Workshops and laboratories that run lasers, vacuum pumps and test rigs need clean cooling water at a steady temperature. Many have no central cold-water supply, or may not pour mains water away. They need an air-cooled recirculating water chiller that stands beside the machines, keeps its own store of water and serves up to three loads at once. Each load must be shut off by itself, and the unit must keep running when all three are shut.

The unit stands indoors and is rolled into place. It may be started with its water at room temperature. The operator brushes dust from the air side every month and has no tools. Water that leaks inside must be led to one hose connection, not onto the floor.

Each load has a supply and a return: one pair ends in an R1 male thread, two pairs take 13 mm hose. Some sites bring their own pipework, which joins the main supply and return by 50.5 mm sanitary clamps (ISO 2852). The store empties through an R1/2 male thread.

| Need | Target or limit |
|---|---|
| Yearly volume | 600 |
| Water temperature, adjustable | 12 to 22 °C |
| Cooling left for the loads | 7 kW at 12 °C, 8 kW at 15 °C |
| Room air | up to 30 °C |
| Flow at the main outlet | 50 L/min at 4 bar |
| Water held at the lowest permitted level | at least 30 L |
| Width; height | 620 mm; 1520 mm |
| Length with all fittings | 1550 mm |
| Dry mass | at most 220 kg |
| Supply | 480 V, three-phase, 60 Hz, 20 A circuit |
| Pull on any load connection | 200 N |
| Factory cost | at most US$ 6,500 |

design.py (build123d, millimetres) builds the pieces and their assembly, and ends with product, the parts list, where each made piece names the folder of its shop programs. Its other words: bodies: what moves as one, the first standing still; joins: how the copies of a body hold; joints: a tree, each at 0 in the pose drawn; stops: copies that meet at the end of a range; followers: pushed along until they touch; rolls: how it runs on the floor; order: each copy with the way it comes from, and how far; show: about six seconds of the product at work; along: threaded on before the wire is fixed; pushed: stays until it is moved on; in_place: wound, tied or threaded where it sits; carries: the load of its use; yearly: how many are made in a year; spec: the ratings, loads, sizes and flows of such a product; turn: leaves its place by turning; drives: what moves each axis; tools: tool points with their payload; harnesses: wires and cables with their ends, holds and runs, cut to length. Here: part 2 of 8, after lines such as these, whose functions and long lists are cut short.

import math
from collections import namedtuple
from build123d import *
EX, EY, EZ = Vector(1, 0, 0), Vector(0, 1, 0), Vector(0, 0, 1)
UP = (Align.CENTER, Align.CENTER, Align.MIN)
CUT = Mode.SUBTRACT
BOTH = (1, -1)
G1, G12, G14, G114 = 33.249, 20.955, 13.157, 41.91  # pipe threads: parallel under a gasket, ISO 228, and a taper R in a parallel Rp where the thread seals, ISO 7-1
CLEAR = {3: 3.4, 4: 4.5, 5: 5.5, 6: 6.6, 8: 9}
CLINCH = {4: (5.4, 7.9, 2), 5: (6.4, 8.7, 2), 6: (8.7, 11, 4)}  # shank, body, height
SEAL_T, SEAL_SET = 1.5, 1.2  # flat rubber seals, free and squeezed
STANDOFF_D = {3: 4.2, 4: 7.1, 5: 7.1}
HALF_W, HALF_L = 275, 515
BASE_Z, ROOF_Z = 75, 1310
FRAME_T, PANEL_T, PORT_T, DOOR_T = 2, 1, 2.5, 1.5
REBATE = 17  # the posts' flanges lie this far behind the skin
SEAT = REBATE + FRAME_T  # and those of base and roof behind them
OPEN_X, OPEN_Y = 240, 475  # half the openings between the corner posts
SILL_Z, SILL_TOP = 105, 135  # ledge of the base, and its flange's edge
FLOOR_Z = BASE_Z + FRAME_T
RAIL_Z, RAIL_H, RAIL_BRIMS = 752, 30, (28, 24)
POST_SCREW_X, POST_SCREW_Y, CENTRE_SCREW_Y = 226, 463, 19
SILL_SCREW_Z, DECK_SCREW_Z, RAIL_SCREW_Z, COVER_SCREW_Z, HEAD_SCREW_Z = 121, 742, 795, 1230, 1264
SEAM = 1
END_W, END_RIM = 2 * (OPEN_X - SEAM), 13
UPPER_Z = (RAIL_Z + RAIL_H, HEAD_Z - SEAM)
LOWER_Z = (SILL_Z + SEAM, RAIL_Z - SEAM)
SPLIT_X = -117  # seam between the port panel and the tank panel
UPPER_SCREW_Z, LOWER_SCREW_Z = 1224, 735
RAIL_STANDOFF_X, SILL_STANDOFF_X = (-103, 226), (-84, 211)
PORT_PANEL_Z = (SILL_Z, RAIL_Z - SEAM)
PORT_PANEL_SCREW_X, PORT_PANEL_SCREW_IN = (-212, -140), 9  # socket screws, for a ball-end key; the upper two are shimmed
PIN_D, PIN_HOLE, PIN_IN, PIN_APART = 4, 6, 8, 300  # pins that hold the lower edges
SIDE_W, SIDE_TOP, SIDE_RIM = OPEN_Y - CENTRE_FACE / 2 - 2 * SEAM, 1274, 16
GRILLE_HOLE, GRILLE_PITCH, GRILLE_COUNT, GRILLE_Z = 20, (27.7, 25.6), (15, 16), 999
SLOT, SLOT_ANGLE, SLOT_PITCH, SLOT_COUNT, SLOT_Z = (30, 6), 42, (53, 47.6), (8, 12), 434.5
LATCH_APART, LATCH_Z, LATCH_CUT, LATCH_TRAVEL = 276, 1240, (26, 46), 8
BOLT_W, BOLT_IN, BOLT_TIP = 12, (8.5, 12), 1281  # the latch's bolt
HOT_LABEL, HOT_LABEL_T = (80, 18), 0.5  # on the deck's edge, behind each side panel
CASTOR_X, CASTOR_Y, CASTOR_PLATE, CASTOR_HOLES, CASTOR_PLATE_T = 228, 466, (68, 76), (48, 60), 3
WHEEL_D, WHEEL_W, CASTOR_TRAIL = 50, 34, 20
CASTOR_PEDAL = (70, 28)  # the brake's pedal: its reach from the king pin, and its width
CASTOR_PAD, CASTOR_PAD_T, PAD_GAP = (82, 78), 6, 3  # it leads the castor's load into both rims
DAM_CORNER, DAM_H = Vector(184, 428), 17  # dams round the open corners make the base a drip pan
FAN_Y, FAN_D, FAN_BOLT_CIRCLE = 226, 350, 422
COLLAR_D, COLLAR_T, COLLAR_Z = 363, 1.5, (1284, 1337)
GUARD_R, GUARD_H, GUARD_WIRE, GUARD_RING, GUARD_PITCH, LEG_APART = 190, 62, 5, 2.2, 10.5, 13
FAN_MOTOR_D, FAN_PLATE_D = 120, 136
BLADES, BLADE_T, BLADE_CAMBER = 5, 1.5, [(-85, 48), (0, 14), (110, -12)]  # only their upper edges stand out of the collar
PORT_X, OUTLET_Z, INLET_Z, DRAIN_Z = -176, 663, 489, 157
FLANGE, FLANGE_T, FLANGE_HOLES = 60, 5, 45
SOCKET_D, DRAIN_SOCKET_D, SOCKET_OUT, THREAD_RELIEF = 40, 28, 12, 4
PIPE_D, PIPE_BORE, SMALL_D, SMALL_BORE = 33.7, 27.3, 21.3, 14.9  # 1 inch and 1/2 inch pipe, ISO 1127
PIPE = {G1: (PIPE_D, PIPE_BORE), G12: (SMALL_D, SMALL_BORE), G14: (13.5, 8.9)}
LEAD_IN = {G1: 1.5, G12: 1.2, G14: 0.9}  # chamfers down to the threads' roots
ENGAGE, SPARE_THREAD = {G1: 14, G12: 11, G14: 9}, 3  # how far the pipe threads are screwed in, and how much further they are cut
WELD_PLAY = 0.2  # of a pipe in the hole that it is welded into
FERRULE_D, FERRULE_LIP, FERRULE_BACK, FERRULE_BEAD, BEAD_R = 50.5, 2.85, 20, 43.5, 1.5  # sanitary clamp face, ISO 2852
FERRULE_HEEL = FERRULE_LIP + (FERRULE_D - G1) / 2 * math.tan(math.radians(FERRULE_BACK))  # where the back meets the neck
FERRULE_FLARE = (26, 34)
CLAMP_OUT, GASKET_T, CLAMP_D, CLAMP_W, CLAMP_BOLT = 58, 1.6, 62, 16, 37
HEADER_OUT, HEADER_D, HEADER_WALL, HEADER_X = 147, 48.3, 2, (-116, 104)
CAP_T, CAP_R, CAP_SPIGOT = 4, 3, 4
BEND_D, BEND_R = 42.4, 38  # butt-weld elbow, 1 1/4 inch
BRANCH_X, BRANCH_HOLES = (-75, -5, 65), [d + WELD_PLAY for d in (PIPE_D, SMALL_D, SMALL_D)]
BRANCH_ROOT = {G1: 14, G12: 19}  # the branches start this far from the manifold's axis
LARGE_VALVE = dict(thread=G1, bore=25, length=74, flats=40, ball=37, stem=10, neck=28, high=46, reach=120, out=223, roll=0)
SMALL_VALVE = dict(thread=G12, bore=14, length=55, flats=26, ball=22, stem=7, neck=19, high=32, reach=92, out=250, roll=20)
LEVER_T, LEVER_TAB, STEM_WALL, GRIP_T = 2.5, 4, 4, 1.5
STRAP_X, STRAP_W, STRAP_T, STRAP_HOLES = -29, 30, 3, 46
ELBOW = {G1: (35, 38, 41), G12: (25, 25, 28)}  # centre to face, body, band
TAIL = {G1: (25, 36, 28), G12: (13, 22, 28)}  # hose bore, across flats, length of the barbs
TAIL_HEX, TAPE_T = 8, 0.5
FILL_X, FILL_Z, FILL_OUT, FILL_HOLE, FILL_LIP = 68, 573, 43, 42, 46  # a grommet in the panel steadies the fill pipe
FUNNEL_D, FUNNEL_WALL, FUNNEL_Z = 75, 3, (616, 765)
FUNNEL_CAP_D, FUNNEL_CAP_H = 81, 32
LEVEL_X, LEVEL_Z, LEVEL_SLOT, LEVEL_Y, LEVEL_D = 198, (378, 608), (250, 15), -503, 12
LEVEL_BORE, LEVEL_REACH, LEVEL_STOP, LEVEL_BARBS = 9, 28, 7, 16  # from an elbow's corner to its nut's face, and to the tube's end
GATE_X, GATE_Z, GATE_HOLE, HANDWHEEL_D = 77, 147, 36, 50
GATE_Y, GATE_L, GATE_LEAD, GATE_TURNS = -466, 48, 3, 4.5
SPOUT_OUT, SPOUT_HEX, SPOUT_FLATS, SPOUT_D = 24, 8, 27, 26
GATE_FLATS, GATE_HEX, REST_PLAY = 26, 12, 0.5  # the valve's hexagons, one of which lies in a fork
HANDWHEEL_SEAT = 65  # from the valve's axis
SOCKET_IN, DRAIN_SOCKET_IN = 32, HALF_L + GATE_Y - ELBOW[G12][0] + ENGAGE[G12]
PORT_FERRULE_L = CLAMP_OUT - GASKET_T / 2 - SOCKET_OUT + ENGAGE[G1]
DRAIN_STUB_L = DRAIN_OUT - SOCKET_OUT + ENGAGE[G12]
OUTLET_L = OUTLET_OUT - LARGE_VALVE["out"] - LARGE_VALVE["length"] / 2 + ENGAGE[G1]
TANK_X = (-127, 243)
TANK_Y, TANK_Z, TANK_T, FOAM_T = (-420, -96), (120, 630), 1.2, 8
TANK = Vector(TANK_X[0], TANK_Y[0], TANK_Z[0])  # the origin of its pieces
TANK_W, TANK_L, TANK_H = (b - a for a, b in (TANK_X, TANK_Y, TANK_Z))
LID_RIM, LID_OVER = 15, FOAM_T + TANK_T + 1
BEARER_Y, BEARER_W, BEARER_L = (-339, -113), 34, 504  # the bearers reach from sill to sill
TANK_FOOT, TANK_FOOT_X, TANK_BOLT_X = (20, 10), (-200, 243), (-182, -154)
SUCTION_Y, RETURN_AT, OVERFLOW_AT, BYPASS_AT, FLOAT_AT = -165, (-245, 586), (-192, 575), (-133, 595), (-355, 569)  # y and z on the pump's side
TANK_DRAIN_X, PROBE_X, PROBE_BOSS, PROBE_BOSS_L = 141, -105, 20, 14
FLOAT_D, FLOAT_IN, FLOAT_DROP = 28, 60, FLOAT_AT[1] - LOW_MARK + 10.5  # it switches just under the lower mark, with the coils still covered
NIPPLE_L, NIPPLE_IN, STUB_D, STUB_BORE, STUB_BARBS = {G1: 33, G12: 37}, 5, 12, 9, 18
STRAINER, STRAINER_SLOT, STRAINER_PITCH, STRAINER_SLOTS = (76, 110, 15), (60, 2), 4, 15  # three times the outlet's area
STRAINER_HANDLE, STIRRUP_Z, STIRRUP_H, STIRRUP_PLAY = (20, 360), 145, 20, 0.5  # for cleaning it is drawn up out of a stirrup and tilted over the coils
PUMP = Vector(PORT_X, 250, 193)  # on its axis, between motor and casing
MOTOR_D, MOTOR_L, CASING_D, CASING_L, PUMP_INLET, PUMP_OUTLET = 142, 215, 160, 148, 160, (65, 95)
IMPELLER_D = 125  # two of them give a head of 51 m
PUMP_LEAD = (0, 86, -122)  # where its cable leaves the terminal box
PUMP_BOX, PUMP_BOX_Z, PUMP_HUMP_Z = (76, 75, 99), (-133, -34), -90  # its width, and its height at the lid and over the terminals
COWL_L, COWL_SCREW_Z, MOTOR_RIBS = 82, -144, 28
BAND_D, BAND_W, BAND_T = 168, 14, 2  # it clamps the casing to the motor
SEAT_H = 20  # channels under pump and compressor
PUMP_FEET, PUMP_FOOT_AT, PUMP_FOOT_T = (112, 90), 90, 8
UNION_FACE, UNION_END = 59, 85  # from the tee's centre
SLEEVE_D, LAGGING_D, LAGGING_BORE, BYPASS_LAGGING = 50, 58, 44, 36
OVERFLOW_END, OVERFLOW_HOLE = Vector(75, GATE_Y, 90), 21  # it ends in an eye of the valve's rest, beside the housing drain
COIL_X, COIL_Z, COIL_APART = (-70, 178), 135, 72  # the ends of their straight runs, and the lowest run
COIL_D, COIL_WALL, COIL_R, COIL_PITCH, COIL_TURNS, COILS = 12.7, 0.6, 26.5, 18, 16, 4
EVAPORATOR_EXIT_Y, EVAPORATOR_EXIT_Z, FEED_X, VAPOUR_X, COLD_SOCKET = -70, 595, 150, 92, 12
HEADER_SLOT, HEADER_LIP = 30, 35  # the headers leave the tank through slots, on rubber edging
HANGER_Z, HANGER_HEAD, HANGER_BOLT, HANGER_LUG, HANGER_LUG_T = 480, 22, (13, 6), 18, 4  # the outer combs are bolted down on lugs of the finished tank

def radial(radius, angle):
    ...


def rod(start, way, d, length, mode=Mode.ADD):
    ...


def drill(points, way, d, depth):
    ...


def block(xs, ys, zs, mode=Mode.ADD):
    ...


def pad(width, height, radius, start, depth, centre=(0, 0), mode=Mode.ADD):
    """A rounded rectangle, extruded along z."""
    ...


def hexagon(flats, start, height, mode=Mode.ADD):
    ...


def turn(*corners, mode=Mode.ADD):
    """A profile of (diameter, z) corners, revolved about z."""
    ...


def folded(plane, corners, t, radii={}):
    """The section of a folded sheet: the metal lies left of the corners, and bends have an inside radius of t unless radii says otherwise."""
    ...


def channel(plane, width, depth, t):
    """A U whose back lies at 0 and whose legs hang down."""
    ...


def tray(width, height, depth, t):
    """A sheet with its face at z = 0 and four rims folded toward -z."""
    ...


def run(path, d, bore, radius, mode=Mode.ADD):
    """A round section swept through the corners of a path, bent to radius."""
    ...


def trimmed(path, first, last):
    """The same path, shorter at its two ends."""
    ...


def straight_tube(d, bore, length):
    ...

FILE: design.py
def make_end_rail():
    """A hat section along x, with its face at y = 0; the brims lie on the posts' flanges."""
    brim, low, high = REBATE - FRAME_T, -RAIL_BRIMS[0], RAIL_H + RAIL_BRIMS[1]
    with BuildPart() as rail:
        extrude(folded(Plane.YZ, [(brim, high), (brim, RAIL_H), (0, RAIL_H), (0, 0), (brim, 0), (brim, low)], FRAME_T), OPEN_X - 0.5, both=True)
        for side in BOTH:
            block((side * (OPEN_X - 3), side * OPEN_X), (brim - FRAME_T, REBATE), (low, high), CUT)
        drill([(side * POST_SCREW_X, brim, RAIL_SCREW_Z - RAIL_Z) for side in BOTH], EY, CLEAR[5], FRAME_T)
        drill([(x, brim, LOWER_SCREW_Z - RAIL_Z) for x in RAIL_STANDOFF_X], EY, STANDOFF_D[5], FRAME_T)
        drill([(x, PORT_PANEL_SCREW_IN, 0) for x in PORT_PANEL_SCREW_X], EZ, CLINCH[4][0], FRAME_T)
        drill([(side * PIN_APART / 2, PIN_IN, RAIL_H) for side in BOTH], -EZ, PIN_D, FRAME_T)
    return rail.part


def make_castor_pad():
    """About the dam's corner; it serves the other hand upside down."""
    post, castor = Vector(OPEN_X, OPEN_Y) - DAM_CORNER, Vector(CASTOR_X, CASTOR_Y) - DAM_CORNER
    with BuildPart() as plate:
        with BuildSketch():
            with Locations((PAD_GAP, PAD_GAP)):
                RectangleRounded(*CASTOR_PAD, 4, align=Align.MIN)
            with Locations((post.X + FRAME_T / 2, PAD_GAP + CASTOR_PAD[1])):  # the post's foot stands in these
                RectangleRounded(10, 24, 3, mode=CUT)
            with Locations((PAD_GAP + CASTOR_PAD[0], post.Y + FRAME_T / 2)):
                RectangleRounded(24, 10, 3, mode=CUT)
            with Locations(castor), GridLocations(*CASTOR_HOLES[::-1], 2, 2):
                Circle(3, mode=CUT)
        extrude(amount=CASTOR_PAD_T / 2, both=True)
    return plate.part


def make_pan_dam():
    """An angle from rim to rim of the base; it serves the other hand upside down."""
    across, along = HALF_W - FRAME_T - DAM_CORNER.X, HALF_L - FRAME_T - DAM_CORNER.Y
    with BuildPart() as dam:
        extrude(folded(Plane.XY, [(0, along), (0, 0), (across, 0)], FRAME_T), DAM_H / 2, both=True)
        for leg, through in ((Axis.X, Axis.Y), (Axis.Y, Axis.X)):  # its ends lie in the base's bends
            fillet(dam.edges().filter_by(through).group_by(leg)[-1], FRAME_T)
    return dam.part


def make_fan_collar():
    """Rolled from strip, with a welded seam."""
    return straight_tube(COLLAR_D, COLLAR_D - 2 * COLLAR_T, COLLAR_Z[1] - COLLAR_Z[0])


# ---------------------------------------------------------------- panels: the face lies at z = 0, x to the right and y up as seen from outside

def make_side_panel():
    height, middle = SIDE_TOP - SILL_Z, (SIDE_TOP + SILL_Z) / 2
    with BuildPart() as panel:
        tray(SIDE_W, height, SIDE_RIM, PANEL_T)
        drill([(side * PIN_APART / 2, -height / 2, -PIN_IN) for side in BOTH], EY, PIN_HOLE, PANEL_T)
        with Locations(*[(side * LATCH_APART / 2, height / 2, -SIDE_RIM) for side in BOTH]):  # notches for the bolts
            Box(BOLT_W + 2, 4 * PANEL_T, SIDE_RIM - BOLT_IN[0] + 1, align=UP, mode=CUT)
        with BuildSketch():
            with Locations((0, GRILLE_Z - middle)), GridLocations(*GRILLE_PITCH, *GRILLE_COUNT):
                Rectangle(GRILLE_HOLE, GRILLE_HOLE)
            for fewer, angle in ((0, -SLOT_ANGLE), (1, SLOT_ANGLE)):
                with Locations((0, SLOT_Z - middle)), GridLocations(*SLOT_PITCH, SLOT_COUNT[0] - fewer, SLOT_COUNT[1] - fewer):
                    SlotOverall(*SLOT, rotation=angle)
            with Locations((0, LATCH_Z - middle)), GridLocations(LATCH_APART, 0, 2, 1):
                Rectangle(*LATCH_CUT)
        extrude(amount=PANEL_T, dir=-EZ, mode=CUT)
    return panel.part


def make_upper_panel():
    height, middle = UPPER_Z[1] - UPPER_Z[0], sum(UPPER_Z) / 2
    with BuildPart() as panel:
        tray(END_W, height, END_RIM, PANEL_T)
        drill([(side * POST_SCREW_X, UPPER_SCREW_Z - middle, 0) for side in BOTH], -EZ, CLEAR[5], PANEL_T)
        drill([(side * PIN_APART / 2, -height / 2, -PIN_IN) for side in BOTH], EY, PIN_HOLE, PANEL_T)
    return panel.part


def make_tank_panel():
    centre = TANK_PANEL.position
    with BuildPart() as panel:
        tray(OPEN_X - SPLIT_X - 1.5 * SEAM, LOWER_Z[1] - LOWER_Z[0], END_RIM, PANEL_T)
        with BuildSketch(), Locations((-centre.X, -centre.Z)):
            with Locations(*[(x, LOWER_SCREW_Z) for x in RAIL_STANDOFF_X], *[(x, SILL_SCREW_Z) for x in SILL_STANDOFF_X]):
                Circle(CLEAR[5] / 2)
            with Locations((LEVEL_X, sum(LEVEL_Z) / 2)):
                SlotOverall(*LEVEL_SLOT, rotation=90)
            with Locations((FILL_X, FILL_Z)):
                Circle(FILL_HOLE / 2)
            with Locations((GATE_X, GATE_Z)):
                Circle(GATE_HOLE / 2)
        extrude(amount=PANEL_T, dir=-EZ, mode=CUT)
    return panel.part


def make_port_panel():
    """Of thick sheet, since the manifolds hang on it."""
    centre, height = PORT_PANEL.position, PORT_PANEL_Z[1] - PORT_PANEL_Z[0]
    with BuildPart() as panel:
        tray(OPEN_X + SPLIT_X - 1.5 * SEAM, height, END_RIM, PORT_T)
        with BuildSketch():
            for z, d in ((OUTLET_Z, SOCKET_D), (INLET_Z, SOCKET_D), (DRAIN_Z, DRAIN_SOCKET_D)):
                with Locations((PORT_X - centre.X, z - centre.Z)):
                    Circle(d / 2 + 0.5)
                    with GridLocations(FLANGE_HOLES, FLANGE_HOLES, 2, 2):
                        Circle(CLEAR[5] / 2)
        extrude(amount=PORT_T, dir=-EZ, mode=CUT)
        for side in BOTH:
            drill([(x - centre.X, side * height / 2, -PORT_PANEL_SCREW_IN) for x in PORT_PANEL_SCREW_X], -side * EY, CLEAR[4], PORT_T)
    return panel.part


def make_latch_housing():
    """Snaps into the panel's cut-out; the finger slide runs in its pocket."""
    wide, high = LATCH_CUT[0] / 2 - 0.1, LATCH_CUT[1] / 2 - 0.1
    with BuildPart() as housing:
        with BuildSketch(Plane.YZ):
            Polygon((-high, 0), (-high, -2), (3 - high, -14), (high - 1, -14), (high, -2), (high, 0), align=None)
        extrude(amount=wide, both=True)
        pad(LATCH_CUT[0] + 8, LATCH_CUT[1] + 8, 3, 0, 2.5)
        chamfer(housing.edges().group_by(Axis.Z)[-1], 1)
        with BuildSketch(Plane.XZ):  # barbs
            Polygon((-wide - 0.5, -PANEL_T), (-wide, -6), (wide, -6), (wide + 0.5, -PANEL_T), align=None)
        extrude(amount=6, both=True)
        block((-10, 10), (-18, 18), (-12.5, 3), CUT)
        block((-BOLT_W / 2 - 0.2, BOLT_W / 2 + 0.2), (0, high), (-BOLT_IN[1] - 0.2, 0.2 - BOLT_IN[0]), CUT)
    return housing.part


def make_latch_slide():
    with BuildPart() as slide:
        block((-9.8, 9.8), (LATCH_TRAVEL - 18, 18), (-12.3, 1.5))
        pad(16, 20, 2, -10, 12, (0, 5), CUT)
        block((-BOLT_W / 2, BOLT_W / 2), (18, BOLT_TIP - LATCH_Z), (-BOLT_IN[1], -BOLT_IN[0]))
        chamfer(slide.edges().filter_by(Axis.X).group_by(Axis.Y)[-1].sort_by(Axis.Z)[0], 3)  # lead-in, so that it slams shut
    return slide.part


def make_hot_label():
    with BuildPart() as label:
        pad(*HOT_LABEL, 2, 0, HOT_LABEL_T)
    return label.part


# ---------------------------------------------------------------- castors: the plate's top lies at z = 0, and the wheel trails at -x

def make_castor_plate():
    with BuildPart() as plate:
        pad(*CASTOR_PLATE, 7, -CASTOR_PLATE_T, CASTOR_PLATE_T)
        with GridLocations(*CASTOR_HOLES, 2, 2):
            Hole(CLEAR[6] / 2)
        turn((0, -CASTOR_PLATE_T), (46, -CASTOR_PLATE_T), (52, -8), (12, -8), (12, -17.2), (18, -17.2), (14, -20), (0, -20))  # upper race and king pin
    return plate.part


def make_castor_fork():
    axle, inside, t = Vector(-CASTOR_TRAIL, 0, WHEEL_D / 2 - BASE_Z), WHEEL_W + 6, 4
    with BuildPart() as fork:
        extrude(channel(Plane.YZ.shift_origin((0, 0, -13)), inside + 2 * t, 50, t), WHEEL_D, both=True)
        with BuildSketch(Plane.XZ):
            Polygon((27, -13), (-30, -13), (axle.X - 11, axle.Z), (axle.X + 6, axle.Z - 9), (27, -24), align=None)
            with Locations((axle.X, axle.Z)):
                Circle(11.5)
        extrude(amount=WHEEL_D, both=True, mode=Mode.INTERSECT)
        turn((0, -8.1), (54, -8.1), (62, -11), (62, -15), (0, -15))  # lower race
        block((-CASTOR_PEDAL[0], -28), (-CASTOR_PEDAL[1] / 2, CASTOR_PEDAL[1] / 2), (-13 - t, -13))  # the brake's pedal, drawn off
        Hole(6.1)
        rod(axle - EY * (inside / 2), EY, 10, inside)
        for side in BOTH:  # bolt head and nut
            with BuildSketch(Plane(axle + EY * (side * (inside / 2 + t)), z_dir=side * EY)):
                RegularPolygon(7, 6, major_radius=False)
            extrude(amount=6)
    return fork.part


def make_castor_wheel():
    with BuildPart() as wheel:
        Cylinder(WHEEL_D / 2, WHEEL_W)
        fillet(wheel.edges().filter_by(GeomType.CIRCLE), 3)
        Cylinder(10, WHEEL_W + 5.6)
        Hole(5.1)
    return wheel.part


# ---------------------------------------------------------------- fans: z = 0 is the top of the roof

def make_fan_guard():
    """Rings welded inside four hairpin legs and four single ribs; the motor hangs from the middle plate."""
    top, low, foot = GUARD_H - GUARD_WIRE / 2, GUARD_WIRE / 2, FAN_BOLT_CIRCLE / 2 + 14
    half, start, sunk = LEG_APART / 2, FAN_PLATE_D / 2 - 6, GUARD_WIRE / 2 + 0.3
    leg = [(start, half, top), (GUARD_R, half, top), (GUARD_R, half, low), (foot, half, low)]
    with BuildPart() as quarter:
        run([*leg, *[(x, -y, z) for x, y, z in reversed(leg)]], GUARD_WIRE, 0, 6)
        run([radial(radius, 45) + EZ * z for radius, z in ((start, top), (GUARD_R, top), (GUARD_R, 4))], GUARD_WIRE, 0, 6)
    with BuildPart() as guard:
        rod((0, 0, GUARD_H - 6), EZ, FAN_PLATE_D, 3)
        with PolarLocations(0, 4, 45):
            add(quarter.part)
        with BuildSketch(Plane.XZ):
            with Locations(*[(GUARD_R - sunk, 8 + k * GUARD_PITCH) for k in range(5)], *[(GUARD_R - 9 - k * GUARD_PITCH, top - sunk) for k in range(11)]):
                RegularPolygon(GUARD_RING / 2, 6)
        revolve(axis=Axis.Z)
        Hole(18)
        with Locations((0, 0, GUARD_H - 3)), PolarLocations(45, 4, 45):  # the motor's screws
            Cylinder(5, 9, align=UP)
    return guard.part


def make_fan_stator():
    """With its bearing tube, and the cable boss that stands through the guard's plate."""
    plate = GUARD_H - 6
    with BuildPart() as stator:
        turn((0, plate + 11), (30, plate + 11), (35, plate), (FAN_MOTOR_D, plate), (FAN_MOTOR_D, 38), (92, 38), (92, -14), (30, -14), (30, -22), (12.1, -22), (12.1, 30), (0, 30))
    return stator.part


def make_fan_rotor():
    """The bell with its shaft and cambered sickle blades."""
    with BuildPart() as blade:
        with BuildSketch(Plane.YZ):
            with BuildLine():
                upper = ThreePointArc(*BLADE_CAMBER)
                lower = ThreePointArc(*[(y, z - BLADE_T) for y, z in BLADE_CAMBER])
                Line(upper @ 0, lower @ 0)
                Line(upper @ 1, lower @ 1)
            make_face()
        extrude(amount=FAN_D / 2, dir=EX)
        with BuildSketch():
            with BuildLine():
                tip = CenterArc((0, 0), FAN_D / 2 - 0.5, -22, 52)
                root = CenterArc((0, 0), 52, -34, 62)
                ThreePointArc(root @ 0, radial(118, -28), tip @ 0)
                ThreePointArc(root @ 1, radial(118, 19), tip @ 1)
            make_face()
        extrude(amount=GUARD_H, both=True, mode=Mode.INTERSECT)
    with BuildPart() as rotor:
        turn((0, -30), (92, -30), (110, -20), (110, 37), (94, 37), (94, -18), (84, -22.1), (12, -22.1), (12, 29.9), (0, 29.9))
        with PolarLocations(0, BLADES):
            add(blade.part)
    return rotor.part


# ---------------------------------------------------------------- pipe fittings

def make_elbow(thread):
    """Female both ends, which face +x and +z from the corner."""
    reach, body, band = ELBOW[thread]
    path = [EX * reach, (0, 0, 0), EZ * reach]
    with BuildPart() as elbow:
        run(path, body, 0, body / 2 + 1)
        for way in (EX, EZ):
            rod(way * reach, -way, band, 7)
        run(path, thread - 5, 0, body / 2 + 1, CUT)
        for way in (EX, EZ):
            rod(way * reach, -way, thread, ENGAGE[thread] + 0.5, CUT)
    return elbow.part


def make_nipple(thread, length, threaded=(True, True)):
    """Pipe whose lower and upper end are each threaded, or left square for welding."""
    (pipe, bore), lead, land = PIPE[thread], LEAD_IN[thread], ENGAGE[thread] + SPARE_THREAD
    low, high = ([(bore, 0), (thread - 2 * lead, 0), (thread, lead), (thread, land), (pipe, land + 0.5)] if end else [(bore, 0), (pipe, 0)] for end in threaded)
    with BuildPart() as nipple:
        turn(*low, *[(d, length - z) for d, z in reversed(high)])
    return nipple.part


def make_thread_tape(thread):
    """Wound over the thread of a pipe that ends at z = 0."""
    lead, land = LEAD_IN[thread], ENGAGE[thread] + SPARE_THREAD
    inside = [(thread - 2 * lead, 0), (thread, -lead), (thread, -land)]
    with BuildPart() as tape:
        turn(*inside, *[(d + 2 * TAPE_T, z) for d, z in reversed(inside)])
    return tape.part


def barbs(hose, start, length, count=4, back=0):
    """The corners of a hose tail's barbs, whose backs are square or slope over that length."""
    step = length / (count + 1)
    crests = [(d, start + k * step + z) for k in range(1, count + 1) for d, z in ((hose - 0.6 * (k > 1), -back), (hose + 1, 0), (hose + 1, 0.3))]
    return [(hose, start), *crests, (hose - 0.6, start + length)]


def make_hose_tail(thread, size=None):
    """The hexagon stands on z = 0, and the thread points down."""
    hose, flats, length = size or TAIL[thread]
    with BuildPart() as tail:
        hexagon(flats, 0, TAIL_HEX)
        turn((0, -ENGAGE[thread]), (thread, -ENGAGE[thread]), (thread, TAIL_HEX), *barbs(hose, TAIL_HEX, length), (0, TAIL_HEX + length))
        Hole(hose / 2 - 1.75)
    return tail.part


# ---------------------------------------------------------------- ports: z points out of the cabinet

def make_flange(socket):
    with BuildPart() as flange:
        pad(FLANGE, FLANGE, 5, 0, FLANGE_T)
        Hole(socket / 2 + 0.1)
        with GridLocations(FLANGE_HOLES, FLANGE_HOLES, 2, 2):
            Hole(2.5)
    return flange.part


def make_socket(thread, d, inside, welded=False):
    """A bulkhead with z = 0 on the skin: female outside; inside male for an elbow, or plain for a butt weld."""
    (pipe, bore), lead, deep = PIPE[thread], LEAD_IN[thread], SOCKET_OUT - ENGAGE[thread] - 1 - THREAD_RELIEF
    tail = [(pipe, -inside), (pipe, -12)] if welded else [(thread - 2 * lead, -inside), (thread, lead - inside), (thread, -12)]
    with BuildPart() as socket:
        turn((bore, -inside), *tail, (d, -12), (d, SOCKET_OUT - 1), (d - 2, SOCKET_OUT), (thread, SOCKET_OUT), (thread, deep), (bore, deep))
    return socket.part


def ferrule(*beyond):
    """A clamp face at z = 0 with its gasket groove, and the corners that follow its neck."""
    turn((PIPE_BORE, 0), (FERRULE_D, 0), (FERRULE_D, FERRULE_LIP), (G1, FERRULE_HEEL), *beyond)
    Torus(FERRULE_BEAD / 2, BEAD_R, mode=CUT)


def make_port_ferrule():
    with BuildPart() as part:
        ferrule((G1, PORT_FERRULE_L - LEAD_IN[G1]), (G1 - 2 * LEAD_IN[G1], PORT_FERRULE_L), (PIPE_BORE, PORT_FERRULE_L))
    return part.part


def make_manifold_ferrule():
    """Its neck widens to the elbow."""
    length, bore = HEADER_OUT - BEND_R - CLAMP_OUT - GASKET_T / 2, BEND_D - 2 * HEADER_WALL
    start, end = FERRULE_FLARE
    with BuildPart() as part:
        ferrule((G1, start), (BEND_D, end), (BEND_D, length), (bore, length), (bore, end + 2), (PIPE_BORE, start))
    return part.part


def make_clamp_gasket():
    half = GASKET_T / 2 + 0.2  # as it is before the clamp squeezes it
    with BuildPart() as gasket:
        Cylinder(FERRULE_D / 2, 2 * half)
        Hole(PIPE_BORE / 2)
        with BuildSketch(Plane.XZ), Locations((FERRULE_BEAD / 2, 0)):
            SlotCenterToCenter(2 * half, 2 * BEAD_R, rotation=90)
        revolve(axis=Axis.Z)
    return gasket.part


def clamp_jaw(side):
    """Half of the grooved band, with a hinge lug at +x and a bolt lug at -x."""
    slope, mouth, root = math.tan(math.radians(FERRULE_BACK)), 42, 54
    flank = [(d, GASKET_T / 2 + FERRULE_LIP + (FERRULE_D - d) / 2 * slope) for d in (root, mouth)]
    half = [*flank, (mouth, CLAMP_W / 2), (CLAMP_D - 8, CLAMP_W / 2), (CLAMP_D, CLAMP_W / 2 - 3)]
    turn(*half, *[(d, -z) for d, z in reversed(half)])
    block((-CLAMP_D, CLAMP_D), (-side * CLAMP_D, side), (-CLAMP_W, CLAMP_W), CUT)
    pad(12, 10, 3, -5, 10, (CLAMP_D / 2 + 3, side * 5))
    pad(17, 9, 2, -7, 14, (-CLAMP_BOLT, side * 6))


def make_clamp_lower():
    with BuildPart() as jaw:
        clamp_jaw(-1)
        rod((-CLAMP_BOLT, -4, 0), EY, 8, 42)
    return jaw.part


def make_clamp_upper():
    with BuildPart() as jaw:
        clamp_jaw(1)
        drill([(-CLAMP_BOLT, 0, 0)], EY, 8.4, 12)
    return jaw.part


def make_clamp_nut():
    with BuildPart() as nut:
        with BuildSketch(Plane.XZ) as wings:
            Polygon((5, 26), (19, 36), (19, 52), (8, 52), (0, 40), (-8, 52), (-19, 52), (-19, 36), (-5, 26), align=None)
            fillet(wings.vertices().filter_by_position(Axis.Y, 30, 60), 5)
        extrude(amount=2.5, both=True)
        turn((0, 0), (14, 0), (12, 8), (12, 32), (6, 37), (0, 37))
        drill([(0, 0, 0)], EZ, 8, 30)
    return nut.part


# ---------------------------------------------------------------- manifolds

def make_manifold_elbow():
    """From the origin along +z, round to +x."""
    with BuildPart() as elbow:
        with BuildSketch():
            Circle(BEND_D / 2)
            Circle(BEND_D / 2 - HEADER_WALL, mode=CUT)
        revolve(axis=Axis((BEND_R, 0, 0), EY), revolution_arc=90)
    return elbow.part


def make_manifold_reducer():
    length = HEADER_X[0] - PORT_X - BEND_R
    outside = [(BEND_D, 0), (BEND_D, 12), (HEADER_D, length - 2), (HEADER_D, length)]
    with BuildPart() as reducer:
        turn(*outside, *[(d - 2 * HEADER_WALL, z) for d, z in reversed(outside)])
    return reducer.part


def make_manifold_tube():
    """Along z, with the branch holes toward +x."""
    with BuildPart() as tube:
        add(straight_tube(HEADER_D, HEADER_D - 2 * HEADER_WALL, HEADER_X[1] - HEADER_X[0]))
        for x, d in zip(BRANCH_X, BRANCH_HOLES):
            drill([(0, 0, x - HEADER_X[0])], EX, d, HEADER_D)
    return tube.part


def make_manifold_cap():
    spigot = HEADER_D - 2 * HEADER_WALL - 0.3
    with BuildPart() as cap:
        turn((0, -CAP_SPIGOT), (spigot, -CAP_SPIGOT), (spigot, 0), (HEADER_D, 0), (HEADER_D, CAP_T), (0, CAP_T))
        fillet(cap.edges().filter_by(GeomType.CIRCLE).group_by(Axis.Z)[-1], CAP_R)
    return cap.part


def make_strap():
    """One of the two lapped bars between the manifolds; the origin lies between its holes."""
    reach, tail = (OUTLET_Z - INLET_Z - HEADER_D) / 2, STRAP_HOLES / 2 + 12
    with BuildPart() as strap:
        block((-STRAP_W / 2, STRAP_W / 2), (-tail, reach), (0, STRAP_T))
        fillet(strap.edges().filter_by(Axis.Z).group_by(Axis.Y)[0], 2)
        with GridLocations(0, STRAP_HOLES, 1, 2):
            Hole(CLEAR[5] / 2)
    return strap.part


def make_valve_body(thread, bore, length, flats, ball, stem, neck, **_):
    """The water runs along z, and the stem stands along y between two lugs that stop the lever."""
    waist, boss, half = length / 2 - ENGAGE[thread] - 1, stem / 2 + STEM_WALL, LEVER_TAB / 2
    with BuildPart() as body:
        turn((0, -waist), (flats - 2, -waist), (ball + 7, 4 - waist), (ball + 7, waist - 4), (flats - 2, waist), (0, waist))
        for start in (waist, -length / 2):
            hexagon(flats, start, length / 2 - waist)
        rod((0, 0, 0), EY, 2 * boss, neck)
        block((0, boss + 3), (0, neck), (half, half + 3))
        block((-half - 3, -half), (0, neck), (-boss - 3, 0))
        Hole(bore / 2)
        for side in BOTH:
            drill([(0, 0, side * length / 2)], -side * EZ, thread, ENGAGE[thread] + 1)
        Sphere(ball / 2 + 0.1, mode=CUT)
        drill([(0, 0, 0)], EY, stem + 0.1, neck)
    return body.part


def lever_blade(stem, neck, high, reach):
    """Its half width, and the corners of its cranked upper face."""
    half, top = 0.8 * stem + 1, neck + 0.2 + LEVER_T
    knee = -half - 4
    return half, [(half, top), (knee, top), (knee + top - high + GRIP_T, high - GRIP_T), (GRIP_T - reach, high - GRIP_T)]


def lever_strip(corners, t, half, radii={}):
    """A cranked strip with a rounded tip."""
    with BuildPart() as strip:
        extrude(folded(Plane.XY, corners, t, radii), half, both=True)
        fillet(strip.edges().filter_by(Axis.Y).group_by(Axis.X)[0], half - 1)
    return strip.part


def make_valve_lever(bore, ball, stem, neck, high, reach, **_):
    """Ball, stem and lever with its stop tab, drawn shut: the lever points to -x."""
    half, crank = lever_blade(stem, neck, high, reach)
    top, tab = crank[0][1], stem / 2 + STEM_WALL + 0.3
    with BuildPart() as lever:
        Sphere(ball / 2, rotation=(0, 90, 0))
        rod((0, 0, 0), EY, stem, top + 0.5 * stem + 1)
        drill([(-ball, 0, 0)], EX, bore, 2 * ball)
        add(lever_strip(crank, LEVER_T, half))
        for xs, low in (((0, tab), top - LEVER_T), ((tab, tab + LEVER_T), neck - LEVER_TAB)):
            block(xs, (low, top), (-LEVER_TAB / 2, LEVER_TAB / 2))
        with BuildSketch(Plane((0, top, 0), z_dir=EY)):
            RegularPolygon(0.75 * stem, 6, major_radius=False)
        extrude(amount=0.5 * stem)
    return lever.part


def make_valve_grip(stem, neck, high, reach, **_):
    """Dipped over the lever as far as its crank."""
    half, crank = lever_blade(stem, neck, high, reach)
    corner, slope = crank[2][0] + 0.4 * GRIP_T, high - crank[1][1] - 4
    with BuildPart() as grip:
        add(lever_strip([(corner + slope, high - slope), (corner, high), (-reach, high)], LEVER_T + 2 * GRIP_T, half + GRIP_T, {1: LEVER_T - GRIP_T}))
        add(lever_strip(crank, LEVER_T, half), mode=CUT)
    return grip.part


def branch_length(valve):
    return valve["out"] - valve["length"] / 2 + ENGAGE[valve["thread"]] - HEADER_OUT - BRANCH_ROOT[valve["thread"]]


# ---------------------------------------------------------------- funnel, level gauge, drains

def make_funnel_foot():
    """Screws into the elbow, whose face lies at z = 0; the tube is cemented over its spigot."""
    low, bore = FUNNEL_Z[0] - FILL_Z - ELBOW[G1][0], FUNNEL_D - 2 * FUNNEL_WALL - 0.1
    with BuildPart() as foot:
        turn((24, -ENGAGE[G1]), (G1 - 2 * LEAD_IN[G1], -ENGAGE[G1]), (G1, LEAD_IN[G1] - ENGAGE[G1]), (G1, low - 3), (FUNNEL_D - 6, low), (FUNNEL_D, low + 3), (FUNNEL_D, low + 8), (bore, low + 8), (bore, low + 20), (bore - 4, low + 20), (24, low + 4))
    return foot.part


def make_funnel_tube():
    return straight_tube(FUNNEL_D, FUNNEL_D - 2 * FUNNEL_WALL, FUNNEL_Z[1] - FUNNEL_Z[0] - 8)


def make_funnel_cap():
    """z = 0 lies on the tube's rim."""
    with BuildPart() as cap:
        rod((0, 0, FUNNEL_WALL), -EZ, FUNNEL_CAP_D, FUNNEL_CAP_H)
        fillet(cap.edges().group_by(Axis.Z)[-1], 2)
        drill([(0, 0, 0)], -EZ, FUNNEL_D + 0.5, FUNNEL_CAP_H)
    return cap.part


def make_hose_elbow(hose):
    """A G1/4 swivel nut toward +x, and a hose tail toward +z."""
    path, nut = [EX * LEVEL_REACH, (0, 0, 0), EZ * LEVEL_STOP], 13
    with BuildPart() as elbow:
        run(path, LEVEL_D - 1, 0, LEVEL_D / 2)
        turn((0, LEVEL_STOP), *barbs(hose, LEVEL_STOP, LEVEL_BARBS, 3), (0, LEVEL_STOP + LEVEL_BARBS))
        with BuildSketch(Plane.YZ.offset(LEVEL_REACH)):
            RegularPolygon(8.5, 6, major_radius=False)
        extrude(amount=-nut)
        drill([EX * LEVEL_REACH], -EX, G14, ENGAGE[G14] + SEAL_SET)
        run(trimmed(path, 0, -LEVEL_BARBS), LEVEL_BORE - 2.5, 0, LEVEL_D / 2, CUT)
    return elbow.part


def make_o_ring(bore, cord):
    with BuildPart() as ring:
        Torus((bore + cord) / 2, cord / 2)
    return ring.part


def make_gate_body():
    """The water runs along x, and the stem along z."""
    with BuildPart() as body:
        for side in BOTH:
            with BuildSketch(Plane.YZ.offset(side * GATE_L / 2)):
                RegularPolygon(GATE_FLATS / 2, 6, major_radius=False)
            extrude(amount=-side * GATE_HEX)
        rod((-12, 0, 0), EX, 24, 24)
        turn((0, -15), (22, -15), (22, 20), (20, 20), (20, 44), (0, 44))
        hexagon(22, 15, 8)
        hexagon(17, 44, 8)  # packing nut
        drill([(-GATE_L, 0, 0)], EX, 12, 2 * GATE_L)
        for side in BOTH:
            drill([(side * GATE_L / 2, 0, 0)], -side * EX, G12, ENGAGE[G12] + 1)
        turn((0, -8), (16.1, -8), (16.1, 8 + GATE_LEAD * GATE_TURNS), (8, 8 + GATE_LEAD * GATE_TURNS), (8, 52), (0, 52), mode=CUT)
    return body.part


def make_valve_rest():
    """A fork about the drain valve's axis, which keeps a hand's force on the wheel off the tank's thin wall, with an eye for the overflow hose."""
    half, deep = GATE_Y + HALF_L - SEAT - FRAME_T, round(GATE_FLATS / math.sqrt(3) + REST_PLAY, 1)
    with BuildPart() as rest:
        block((-half, half), (FLOOR_Z - GATE_Z, 12), (-FRAME_T / 2, FRAME_T / 2))
        Box(GATE_FLATS + 2 * REST_PLAY, 2 * deep, FRAME_T, mode=CUT)
        fillet(rest.edges().filter_by(Axis.Z).group_by(Axis.Y)[-1], 4)
        with Locations((0, OVERFLOW_END.Z - GATE_Z)):
            Hole(OVERFLOW_HOLE / 2)
    return rest.part


def make_gate_spindle():
    """Gate and stem, drawn shut, with a square for the wheel."""
    with BuildPart() as spindle:
        turn((0, -8), (16, -8), (16, 8), (8, 8), (8, HANDWHEEL_SEAT), (5, HANDWHEEL_SEAT), (5, HANDWHEEL_SEAT + 12), (0, HANDWHEEL_SEAT + 12))
        block((-2.75, 2.75), (-2.75, 2.75), (HANDWHEEL_SEAT, HANDWHEEL_SEAT + 5.5))
    return spindle.part


def make_handwheel():
    """Eight lobes round a dished, pierced web."""
    with BuildPart() as wheel:
        with BuildSketch(Plane.XY.offset(2)) as rim:
            Circle(HANDWHEEL_D / 2 - 3.5)
            with PolarLocations(HANDWHEEL_D / 2 - 6, 8):
                Circle(6)
            fillet(rim.vertices().filter_by(lambda corner: abs(math.hypot(corner.X, corner.Y) - HANDWHEEL_D / 2 + 3.5) < 0.01 and abs(corner.Y) > 1), 3)
        extrude(amount=8)
        fillet(wheel.edges().filter_by(Plane.XY), 2.5)
        turn((0, 6), (26, 6), (36, 10), (0, 10), mode=CUT)
        Cylinder(7, 6, align=UP)
        with PolarLocations(13.5, 6):
            Hole(4)
        block((-2.8, 2.8), (-2.8, 2.8), (0, 6), CUT)
    return wheel.part


def make_housing_drain():
    """z = 0 lies on the base rail, to which it is welded all round."""
    with BuildPart() as spout:
        hexagon(SPOUT_FLATS, 0, SPOUT_HEX)
        turn((0, 0), (SPOUT_D, 0), (SPOUT_D, SPOUT_OUT - 1), (SPOUT_D - 2, SPOUT_OUT), (0, SPOUT_OUT))
        Hole(G12 / 2)
    return spout.part


# ---------------------------------------------------------------- the pieces that these shapes give

def make_port_flange():
    return make_flange(SOCKET_D)


def make_drain_flange():
    return make_flange(DRAIN_SOCKET_D)


def make_port_socket():
    return make_socket(G1, SOCKET_D, SOCKET_IN)


def make_outlet_socket():
    return make_socket(G1, SOCKET_D, SOCKET_IN, welded=True)


def make_drain_socket():
    return make_socket(G12, DRAIN_SOCKET_D, DRAIN_SOCKET_IN)


def make_drain_stub():
    return make_nipple(G12, DRAIN_STUB_L)


def make_large_branch():
    return make_nipple(G1, branch_length(LARGE_VALVE), (False, True))


def make_small_branch():
    return make_nipple(G12, branch_length(SMALL_VALVE), (False, True))


def make_load_nipple():
    return make_nipple(G1, OUTLET_L)

# ---------------------------------------------------------------- tank

def tank_holes(play, slot):
    """Every opening through the walls and their foam."""
    through, side, end = FOAM_T + TANK_T, TANK_X[0] - FOAM_T, TANK_Y[0] - FOAM_T
    for (y, z), d in (((SUCTION_Y, PUMP.Z), PIPE_D), (RETURN_AT, PIPE_D), (OVERFLOW_AT, SMALL_D), (BYPASS_AT, STUB_D), (FLOAT_AT, 10)):
        drill([Vector(side, y, z) - TANK], EX, round(d + play, 1), through)
    for x, z, d in ((FILL_X, FILL_Z, PIPE_D), (TANK_DRAIN_X, GATE_Z, SMALL_D), *[(LEVEL_X, z, PIPE[G14][0]) for z in LEVEL_Z]):
        drill([Vector(x, end, z) - TANK], EY, round(d + play, 1), through)
    with BuildSketch(Plane.XZ.offset(-TANK_L - FOAM_T)) as back:
        with Locations((PROBE_X - TANK.X, PUMP.Z - TANK.Z)):
            Circle((PROBE_BOSS + play) / 2)
        with Locations(*[(x - TANK.X, TANK_H) for x in (FEED_X, VAPOUR_X)]):  # the evaporator drops into these
            SlotCenterToCenter(2 * (TANK_Z[1] - EVAPORATOR_EXIT_Z), slot, rotation=90)
    extrude(back.sketch, through, -EY, mode=CUT)


def make_tank_wall(near):
    """Two walls from one sheet: those toward pump and ports, or the other two."""
    corners = [(0, TANK_L - TANK_T), (0, 0), (TANK_W, 0)] if near else [(TANK_W, TANK_T), (TANK_W, TANK_L), (0, TANK_L)]
    with BuildPart() as wall:
        extrude(folded(Plane.XY.offset(TANK_T), corners, TANK_T), TANK_H - TANK_T, EZ)
        tank_holes(WELD_PLAY, HEADER_SLOT)
    return wall.part


def make_tank_floor():
    with BuildPart() as floor:
        block((0, TANK_W), (0, TANK_L), (0, TANK_T))
    return floor.part


def make_tank_foot():
    wide, high = TANK_FOOT
    with BuildPart() as foot:
        block((0, TANK_FOOT_X[1] - TANK_FOOT_X[0]), (-wide / 2, wide / 2), (-high / 2, high / 2))
        drill([(x - TANK_FOOT_X[0], 0, -high) for x in TANK_BOLT_X], EZ, CLEAR[8], 2 * high)
    return foot.part


def make_wall_foam(xs, ys):
    with BuildPart() as foam:
        block(xs, ys, (0, TANK_H - 2))
        tank_holes(1, HEADER_LIP + 1)
        drill([Vector(TANK_X[0], *FLOAT_AT) - TANK], -EX, 20, FOAM_T)
    return foam.part


def make_foam_sheet(width, length, thick=FOAM_T):
    with BuildPart() as foam:
        Box(width, length, thick, align=UP)
    return foam.part


def make_tank_lid():
    with BuildPart() as lid:
        tray(TANK_W + 2 * LID_OVER, TANK_L + 2 * LID_OVER, LID_RIM, TANK_T)
    return lid.part


def make_suction_strainer():
    """A slotted box that stands on the floor with its rims against the wall, over the tank's outlet; its handle ends within a hand's reach of the rim."""
    (wide, high, deep), (handle, top) = STRAINER, STRAINER_HANDLE
    with BuildPart() as strainer:
        extrude(folded(Plane.YZ, [(top, 0), (top, TANK_T - deep), (high, TANK_T - deep), (high, 0), (0, 0)], TANK_T), wide / 2 - 2 * TANK_T, both=True)
        for side in BOTH:
            block((side * handle / 2, side * wide), (high + 10, 2 * top), (-deep, 0), CUT)
        extrude(channel(Plane.XZ, wide, deep, TANK_T), high - 2 * TANK_T, EY)
        with Locations((0, PUMP.Z - TANK.Z - TANK_T)), GridLocations(0, STRAINER_PITCH, 1, STRAINER_SLOTS):
            Box(*STRAINER_SLOT, 2 * TANK_T, mode=CUT)
    return strainer.part


def make_strainer_stirrup():
    with BuildPart() as stirrup:
        extrude(channel(Plane.XZ, STRAINER[0] + 2 * (STIRRUP_PLAY + TANK_T), STRAINER[2] + STIRRUP_PLAY + TANK_T, TANK_T), STIRRUP_H / 2, both=True)
    return stirrup.part


def make_hanger_lug():
    """About its tapped hole, with its top at z = 0 and the tank's wall toward +y."""
    wall = TANK_L / 2 - TANK_T - COILS * COIL_APART / 2 - HANGER_BOLT[1]
    with BuildPart() as lug:
        block((-HANGER_LUG / 2, HANGER_LUG / 2), (wall - HANGER_LUG, wall), (-HANGER_LUG_T, 0))
        fillet(lug.edges().filter_by(Axis.Z).group_by(Axis.Y)[0], 3)
        Hole(2.5)
    return lug.part


def make_lid_edging():
    with BuildPart() as tape:
        pad(TANK_W + 2 * LID_OVER + 6, TANK_L + 2 * LID_OVER + 6, 3, -LID_RIM, LID_RIM + FOAM_T)
        Box(TANK_W + 2 * LID_OVER, TANK_L + 2 * LID_OVER, 4 * LID_RIM, mode=CUT)
    return tape.part


def make_bearer(length, width, height, holes):
    """A channel along x that stands on its legs, with its top at z = 0."""
    with BuildPart() as bearer:
        extrude(channel(Plane.YZ, width, height, FRAME_T), length / 2, both=True)
        drill(holes, -EZ, CLEAR[8], FRAME_T)
    return bearer.part


def make_tank_bearer():
    return make_bearer(BEARER_L, BEARER_W, TANK.Z - TANK_FOOT[1] - FLOOR_Z, [(x, 0, 0) for x in TANK_BOLT_X])


def make_pump_seat():
    return make_bearer(PUMP_FEET[0] + 32, PUMP_FEET[1] + 40, SEAT_H, [hole.position for hole in GridLocations(*PUMP_FEET, 2, 2)])


def make_probe_boss():
    return straight_tube(PROBE_BOSS, G14, PROBE_BOSS_L)


def make_probe():
    with BuildPart() as probe:
        turn((0, -34), (6, -34), (6, -11), (G14, -11), (G14, 0), (8, 0), (8, 22), (0, 22))
        hexagon(17, 0, 7)
    return probe.part


def make_float_switch():
    """z = 0 lies on its seal inside the wall, z points out of the tank, and the float hangs toward -y."""
    with BuildPart() as switch:
        turn((0, 16), (10, 16), (10, 0), (18, 0), (18, -6), (0, -6))
        run([(0, 0, -5), (0, 0, -FLOAT_IN), (0, -FLOAT_DROP - 20, -FLOAT_IN)], 8, 0, 15)
        rod((0, FLOAT_D / 2 - FLOAT_DROP, -FLOAT_IN), -EY, FLOAT_D, FLOAT_D)
    return switch.part


# ---------------------------------------------------------------- pump: z runs from the motor to the inlet, y is up

def fixed_gland(tip, way, d, length):
    """A cable gland that comes on its unit."""
    rod(tip, way, d, length)
    for start, high in ((4, 6), (length - 5, 5)):
        with BuildSketch(Plane(tip + way * start, z_dir=way)) as nut:
            RegularPolygon(d / 2 + 1, 6, major_radius=False)
        extrude(nut.sketch, high, way)


def make_pump_motor():
    low, high, (wide, lid, hump) = FLOOR_Z + SEAT_H - PUMP.Z, MOTOR_D / 2, PUMP_BOX
    with BuildPart() as motor:
        rod((0, 0, -MOTOR_L), EZ, MOTOR_D, COWL_L)
        fillet(motor.edges().group_by(Axis.Z)[0], 14)
        with Locations((0, 0, -MOTOR_L)), GridLocations(11, 11, 7, 7):
            Box(8, 8, 6, mode=CUT)
        turn((0, COWL_L - MOTOR_L), (118, COWL_L - MOTOR_L), (118, -36), (136, -36), (136, -22), (112, -18), (112, -8), (150, -6), (150, 0), (0, 0))
        with Locations((0, 0, COWL_L - MOTOR_L)), PolarLocations(high - 8, MOTOR_RIBS):
            Box(14, 3, MOTOR_L - COWL_L - 38, align=UP)
        with Locations((0, 0, -37)), PolarLocations(high - 4, 4, 45):  # ears of the end shield
            Cylinder(7, 16, align=UP)
        block((-wide / 2, wide / 2), (45, hump), (PUMP_HUMP_Z, PUMP_BOX_Z[1]))
        fillet(motor.edges().group_by(Axis.Y)[-1], 4)
        block((-wide / 2, wide / 2), (45, lid), PUMP_BOX_Z)
        for side in BOTH:
            rod((side * (wide / 2 - 7), lid, PUMP_BOX_Z[0] + 7), EY, 8, 3)  # the lid's screws
            drill([(side * (high - 0.5), 0, COWL_SCREW_Z)], side * EX, 10, 1)
            drill([(side * high, 0, COWL_SCREW_Z)], -side * EX, 4, 9)
        fixed_gland(Vector(PUMP_LEAD), EZ, 18, PUMP_HUMP_Z - PUMP_LEAD[2])
        block((-34, 34), (low, -50), (-PUMP_FOOT_AT - 50, 50 - PUMP_FOOT_AT))
        block((-68, 68), (low, low + PUMP_FOOT_T), (-PUMP_FOOT_AT - 56, 56 - PUMP_FOOT_AT))
        drill([(x * PUMP_FEET[0] / 2, low, z * PUMP_FEET[1] / 2 - PUMP_FOOT_AT) for x in BOTH for z in BOTH], EY, CLEAR[8], PUMP_FOOT_T)
        turn(*[(d + 0.1 * bool(d), z) for d, z in pump_rotor_profile(0.1)], (16.1, 0), (0, 0), mode=CUT)
    return motor.part


def pump_rotor_profile(play):
    """Cage rotor between two 6203 bearings."""
    return [(0, -150 - play), (40, -150 - play), (40, -138 + play), (20, -138 + play), (20, -125 - play), (64, -125 - play), (64, -50 + play), (20, -50 + play), (20, -36 - play), (40, -36 - play), (40, -24 + play), (16, -24 + play)]


def make_pump_rotor():
    """Shaft, seal and two closed impellers; the diffusers between them are left out"""
    with BuildPart() as rotor:
        turn(*pump_rotor_profile(0), (16, 8.1), (30, 8.1), (30, 26), (16, 26), (16, 122), (0, 122))
        for z in (40, 100):
            rod((0, 0, z), EZ, IMPELLER_D, 1.5)
            turn((40, z + 7), (IMPELLER_D, z + 7), (IMPELLER_D, z + 8.5), (43, z + 8.5), (43, z + 16), (40, z + 16))
            with Locations((0, 0, z + 1)), PolarLocations(43, 6):
                Box(48, 1.2, 6.5, rotation=(0, 0, 50), align=UP)
    return rotor.part


def make_pump_casing():
    outlet = Vector(0, PUMP_OUTLET[1], PUMP_OUTLET[0])
    with BuildPart() as casing:
        turn((0, 0), (BAND_D, 0), (BAND_D, BAND_W - BAND_T), (CASING_D, BAND_W - BAND_T), (CASING_D, CASING_L - 12), (CASING_D - 24, CASING_L), (42, CASING_L), (42, PUMP_INLET), (0, PUMP_INLET))
        rod(outlet, -EY, 42, 25)
        turn((0, 0), (16.1, 0), (16.1, 8), (CASING_D - 4, 8), (CASING_D - 4, CASING_L - 13), (CASING_D - 26, CASING_L - 2), (28, CASING_L - 2), (G1, CASING_L - 2), (G1, PUMP_INLET), (0, PUMP_INLET), mode=CUT)
        drill([outlet], -EY, G1, 30)
    return casing.part


def make_pump_band():
    """A channel round the casing's flange, drawn shut by a bolt through two lugs."""
    outside, lip, bolt = BAND_D + 2 * BAND_T, CASING_D + 1, Vector(0, BAND_D / 2 + 11, BAND_W / 2 - 1)
    with BuildPart() as band:
        turn((lip, -BAND_T), (outside - 2, -BAND_T), (outside, 1), (outside, BAND_W - 3), (outside - 2, BAND_W), (lip, BAND_W), (lip, BAND_W - BAND_T), (BAND_D, BAND_W - BAND_T), (BAND_D, 0), (lip, 0))
        block((-14, 14), (BAND_D / 2 + 0.2, bolt.Y + 7), (1.5, BAND_W - 3.5))
        block((-4, 4), (0, BAND_D), (-BAND_W, BAND_W), CUT)
        rod(bolt - EX * 14, EX, 6, 40)
        rod(bolt - EX * 14, -EX, 10, 6)
    return band.part


def make_pump_lagging():
    with BuildPart() as lagging:
        turn((CASING_D, 16), (CASING_D + 20, 16), (CASING_D + 20, PUMP_INLET - 2), (44, PUMP_INLET - 2), (44, CASING_L), (CASING_D - 24, CASING_L), (CASING_D, CASING_L - 12))
        fillet(lagging.edges().filter_by(GeomType.CIRCLE).group_by(Axis.Z)[-1].sort_by(SortBy.RADIUS)[-1], 14)
        drill([(0, 60, PUMP_OUTLET[0])], EY, 43, 40)
    return lagging.part


# ---------------------------------------------------------------- water lines

def make_tee():
    """G1 female all round: the run lies along z, and the branch points to +x."""
    reach, body, band = ELBOW[G1]
    with BuildPart() as tee:
        Cylinder(body / 2, 2 * reach)
        rod((0, 0, 0), EX, body - 1, reach)
        for way in (EX, EZ, -EZ):
            rod(way * reach, -way, band, 7)
            drill([way * reach], -way, G1, ENGAGE[G1] + 0.5)
        Hole(14)
        drill([(0, 0, 0)], EX, PIPE_BORE, reach)
    return tee.part


def make_priming_plug():
    with BuildPart() as plug:
        rod((0, 0, 3), -EZ, G1, ENGAGE[G1] + 3)
        pad(19, 19, 2, 3, 12)
    return plug.part


def make_union_body():
    """The union's pieces count z from the tee's centre."""
    face = ELBOW[G1][0]
    with BuildPart() as body:
        turn((0, face - ENGAGE[G1]), (G1, face - ENGAGE[G1]), (G1, face + 9), (G114, face + 9), (G114, UNION_FACE), (0, UNION_FACE))
        hexagon(43, face, 9)
        Hole(PIPE_BORE / 2)
    return body.part


def make_union_tail():
    with BuildPart() as tail:
        turn((PIPE_BORE, UNION_FACE + 2), (38.5, UNION_FACE + 2), (38.5, UNION_FACE + 6), (PIPE_D, UNION_FACE + 6), (PIPE_D, UNION_END), (PIPE_BORE, UNION_END))
    return tail.part


def make_union_nut():
    with BuildPart() as nut:
        hexagon(47, UNION_FACE - 12, 22)
        Hole(PIPE_D / 2 + 0.4)
        drill([(0, 0, UNION_FACE + 6)], -EZ, G114, 18)
    return nut.part


def make_tee_lagging():
    with BuildPart() as lagging:
        turn((0, -44), (SLEEVE_D, -44), (LAGGING_D, -34), (LAGGING_D, 30), (34, 59), (0, 59))
        with BuildSketch():
            Polygon((0, 0), (0, 26), (30, 27), (34, 32), (70, 32), (UNION_END + 10, SLEEVE_D / 2), (UNION_END + 10, 0), align=None)
        revolve(axis=Axis.X)
        turn((0, -44), (G1, -44), (G1, -35), (41, -35), (41, 35), (G1, 38), (27, 51), (0, 51), mode=CUT)
        with BuildSketch():
            Polygon((0, 0), (0, 19), (26, 19), (34, 25), (46, 27.2), (70, 27.2), (70, PIPE_D / 2), (UNION_END + 10, PIPE_D / 2), (UNION_END + 10, 0), align=None)
        revolve(axis=Axis.X, mode=CUT)
    return lagging.part


def make_elbow_lagging(reach):
    """Over an elbow and its hose tail, as far as reach along z."""
    with BuildPart() as lagging:
        run([EX * ELBOW[G1][0], (0, 0, 0), EZ * reach], LAGGING_D, LAGGING_BORE, LAGGING_D / 2 + 1)
    return lagging.part


def make_flat_seal(d, bore):
    """Drawn free, about the gap that it is squeezed into above z = 0."""
    with BuildPart() as seal:
        rod(EZ * (SEAL_SET - SEAL_T) / 2, EZ, d, SEAL_T)
        Hole(bore / 2)
    return seal.part


def make_hose_clip(d):
    with BuildPart() as clip:
        Cylinder(d / 2 + 0.7, 9)
        rod((d / 2 + 2.2, -6, 0), EY, 5, 12)  # worm housing
        Hole(d / 2)
    return clip.part
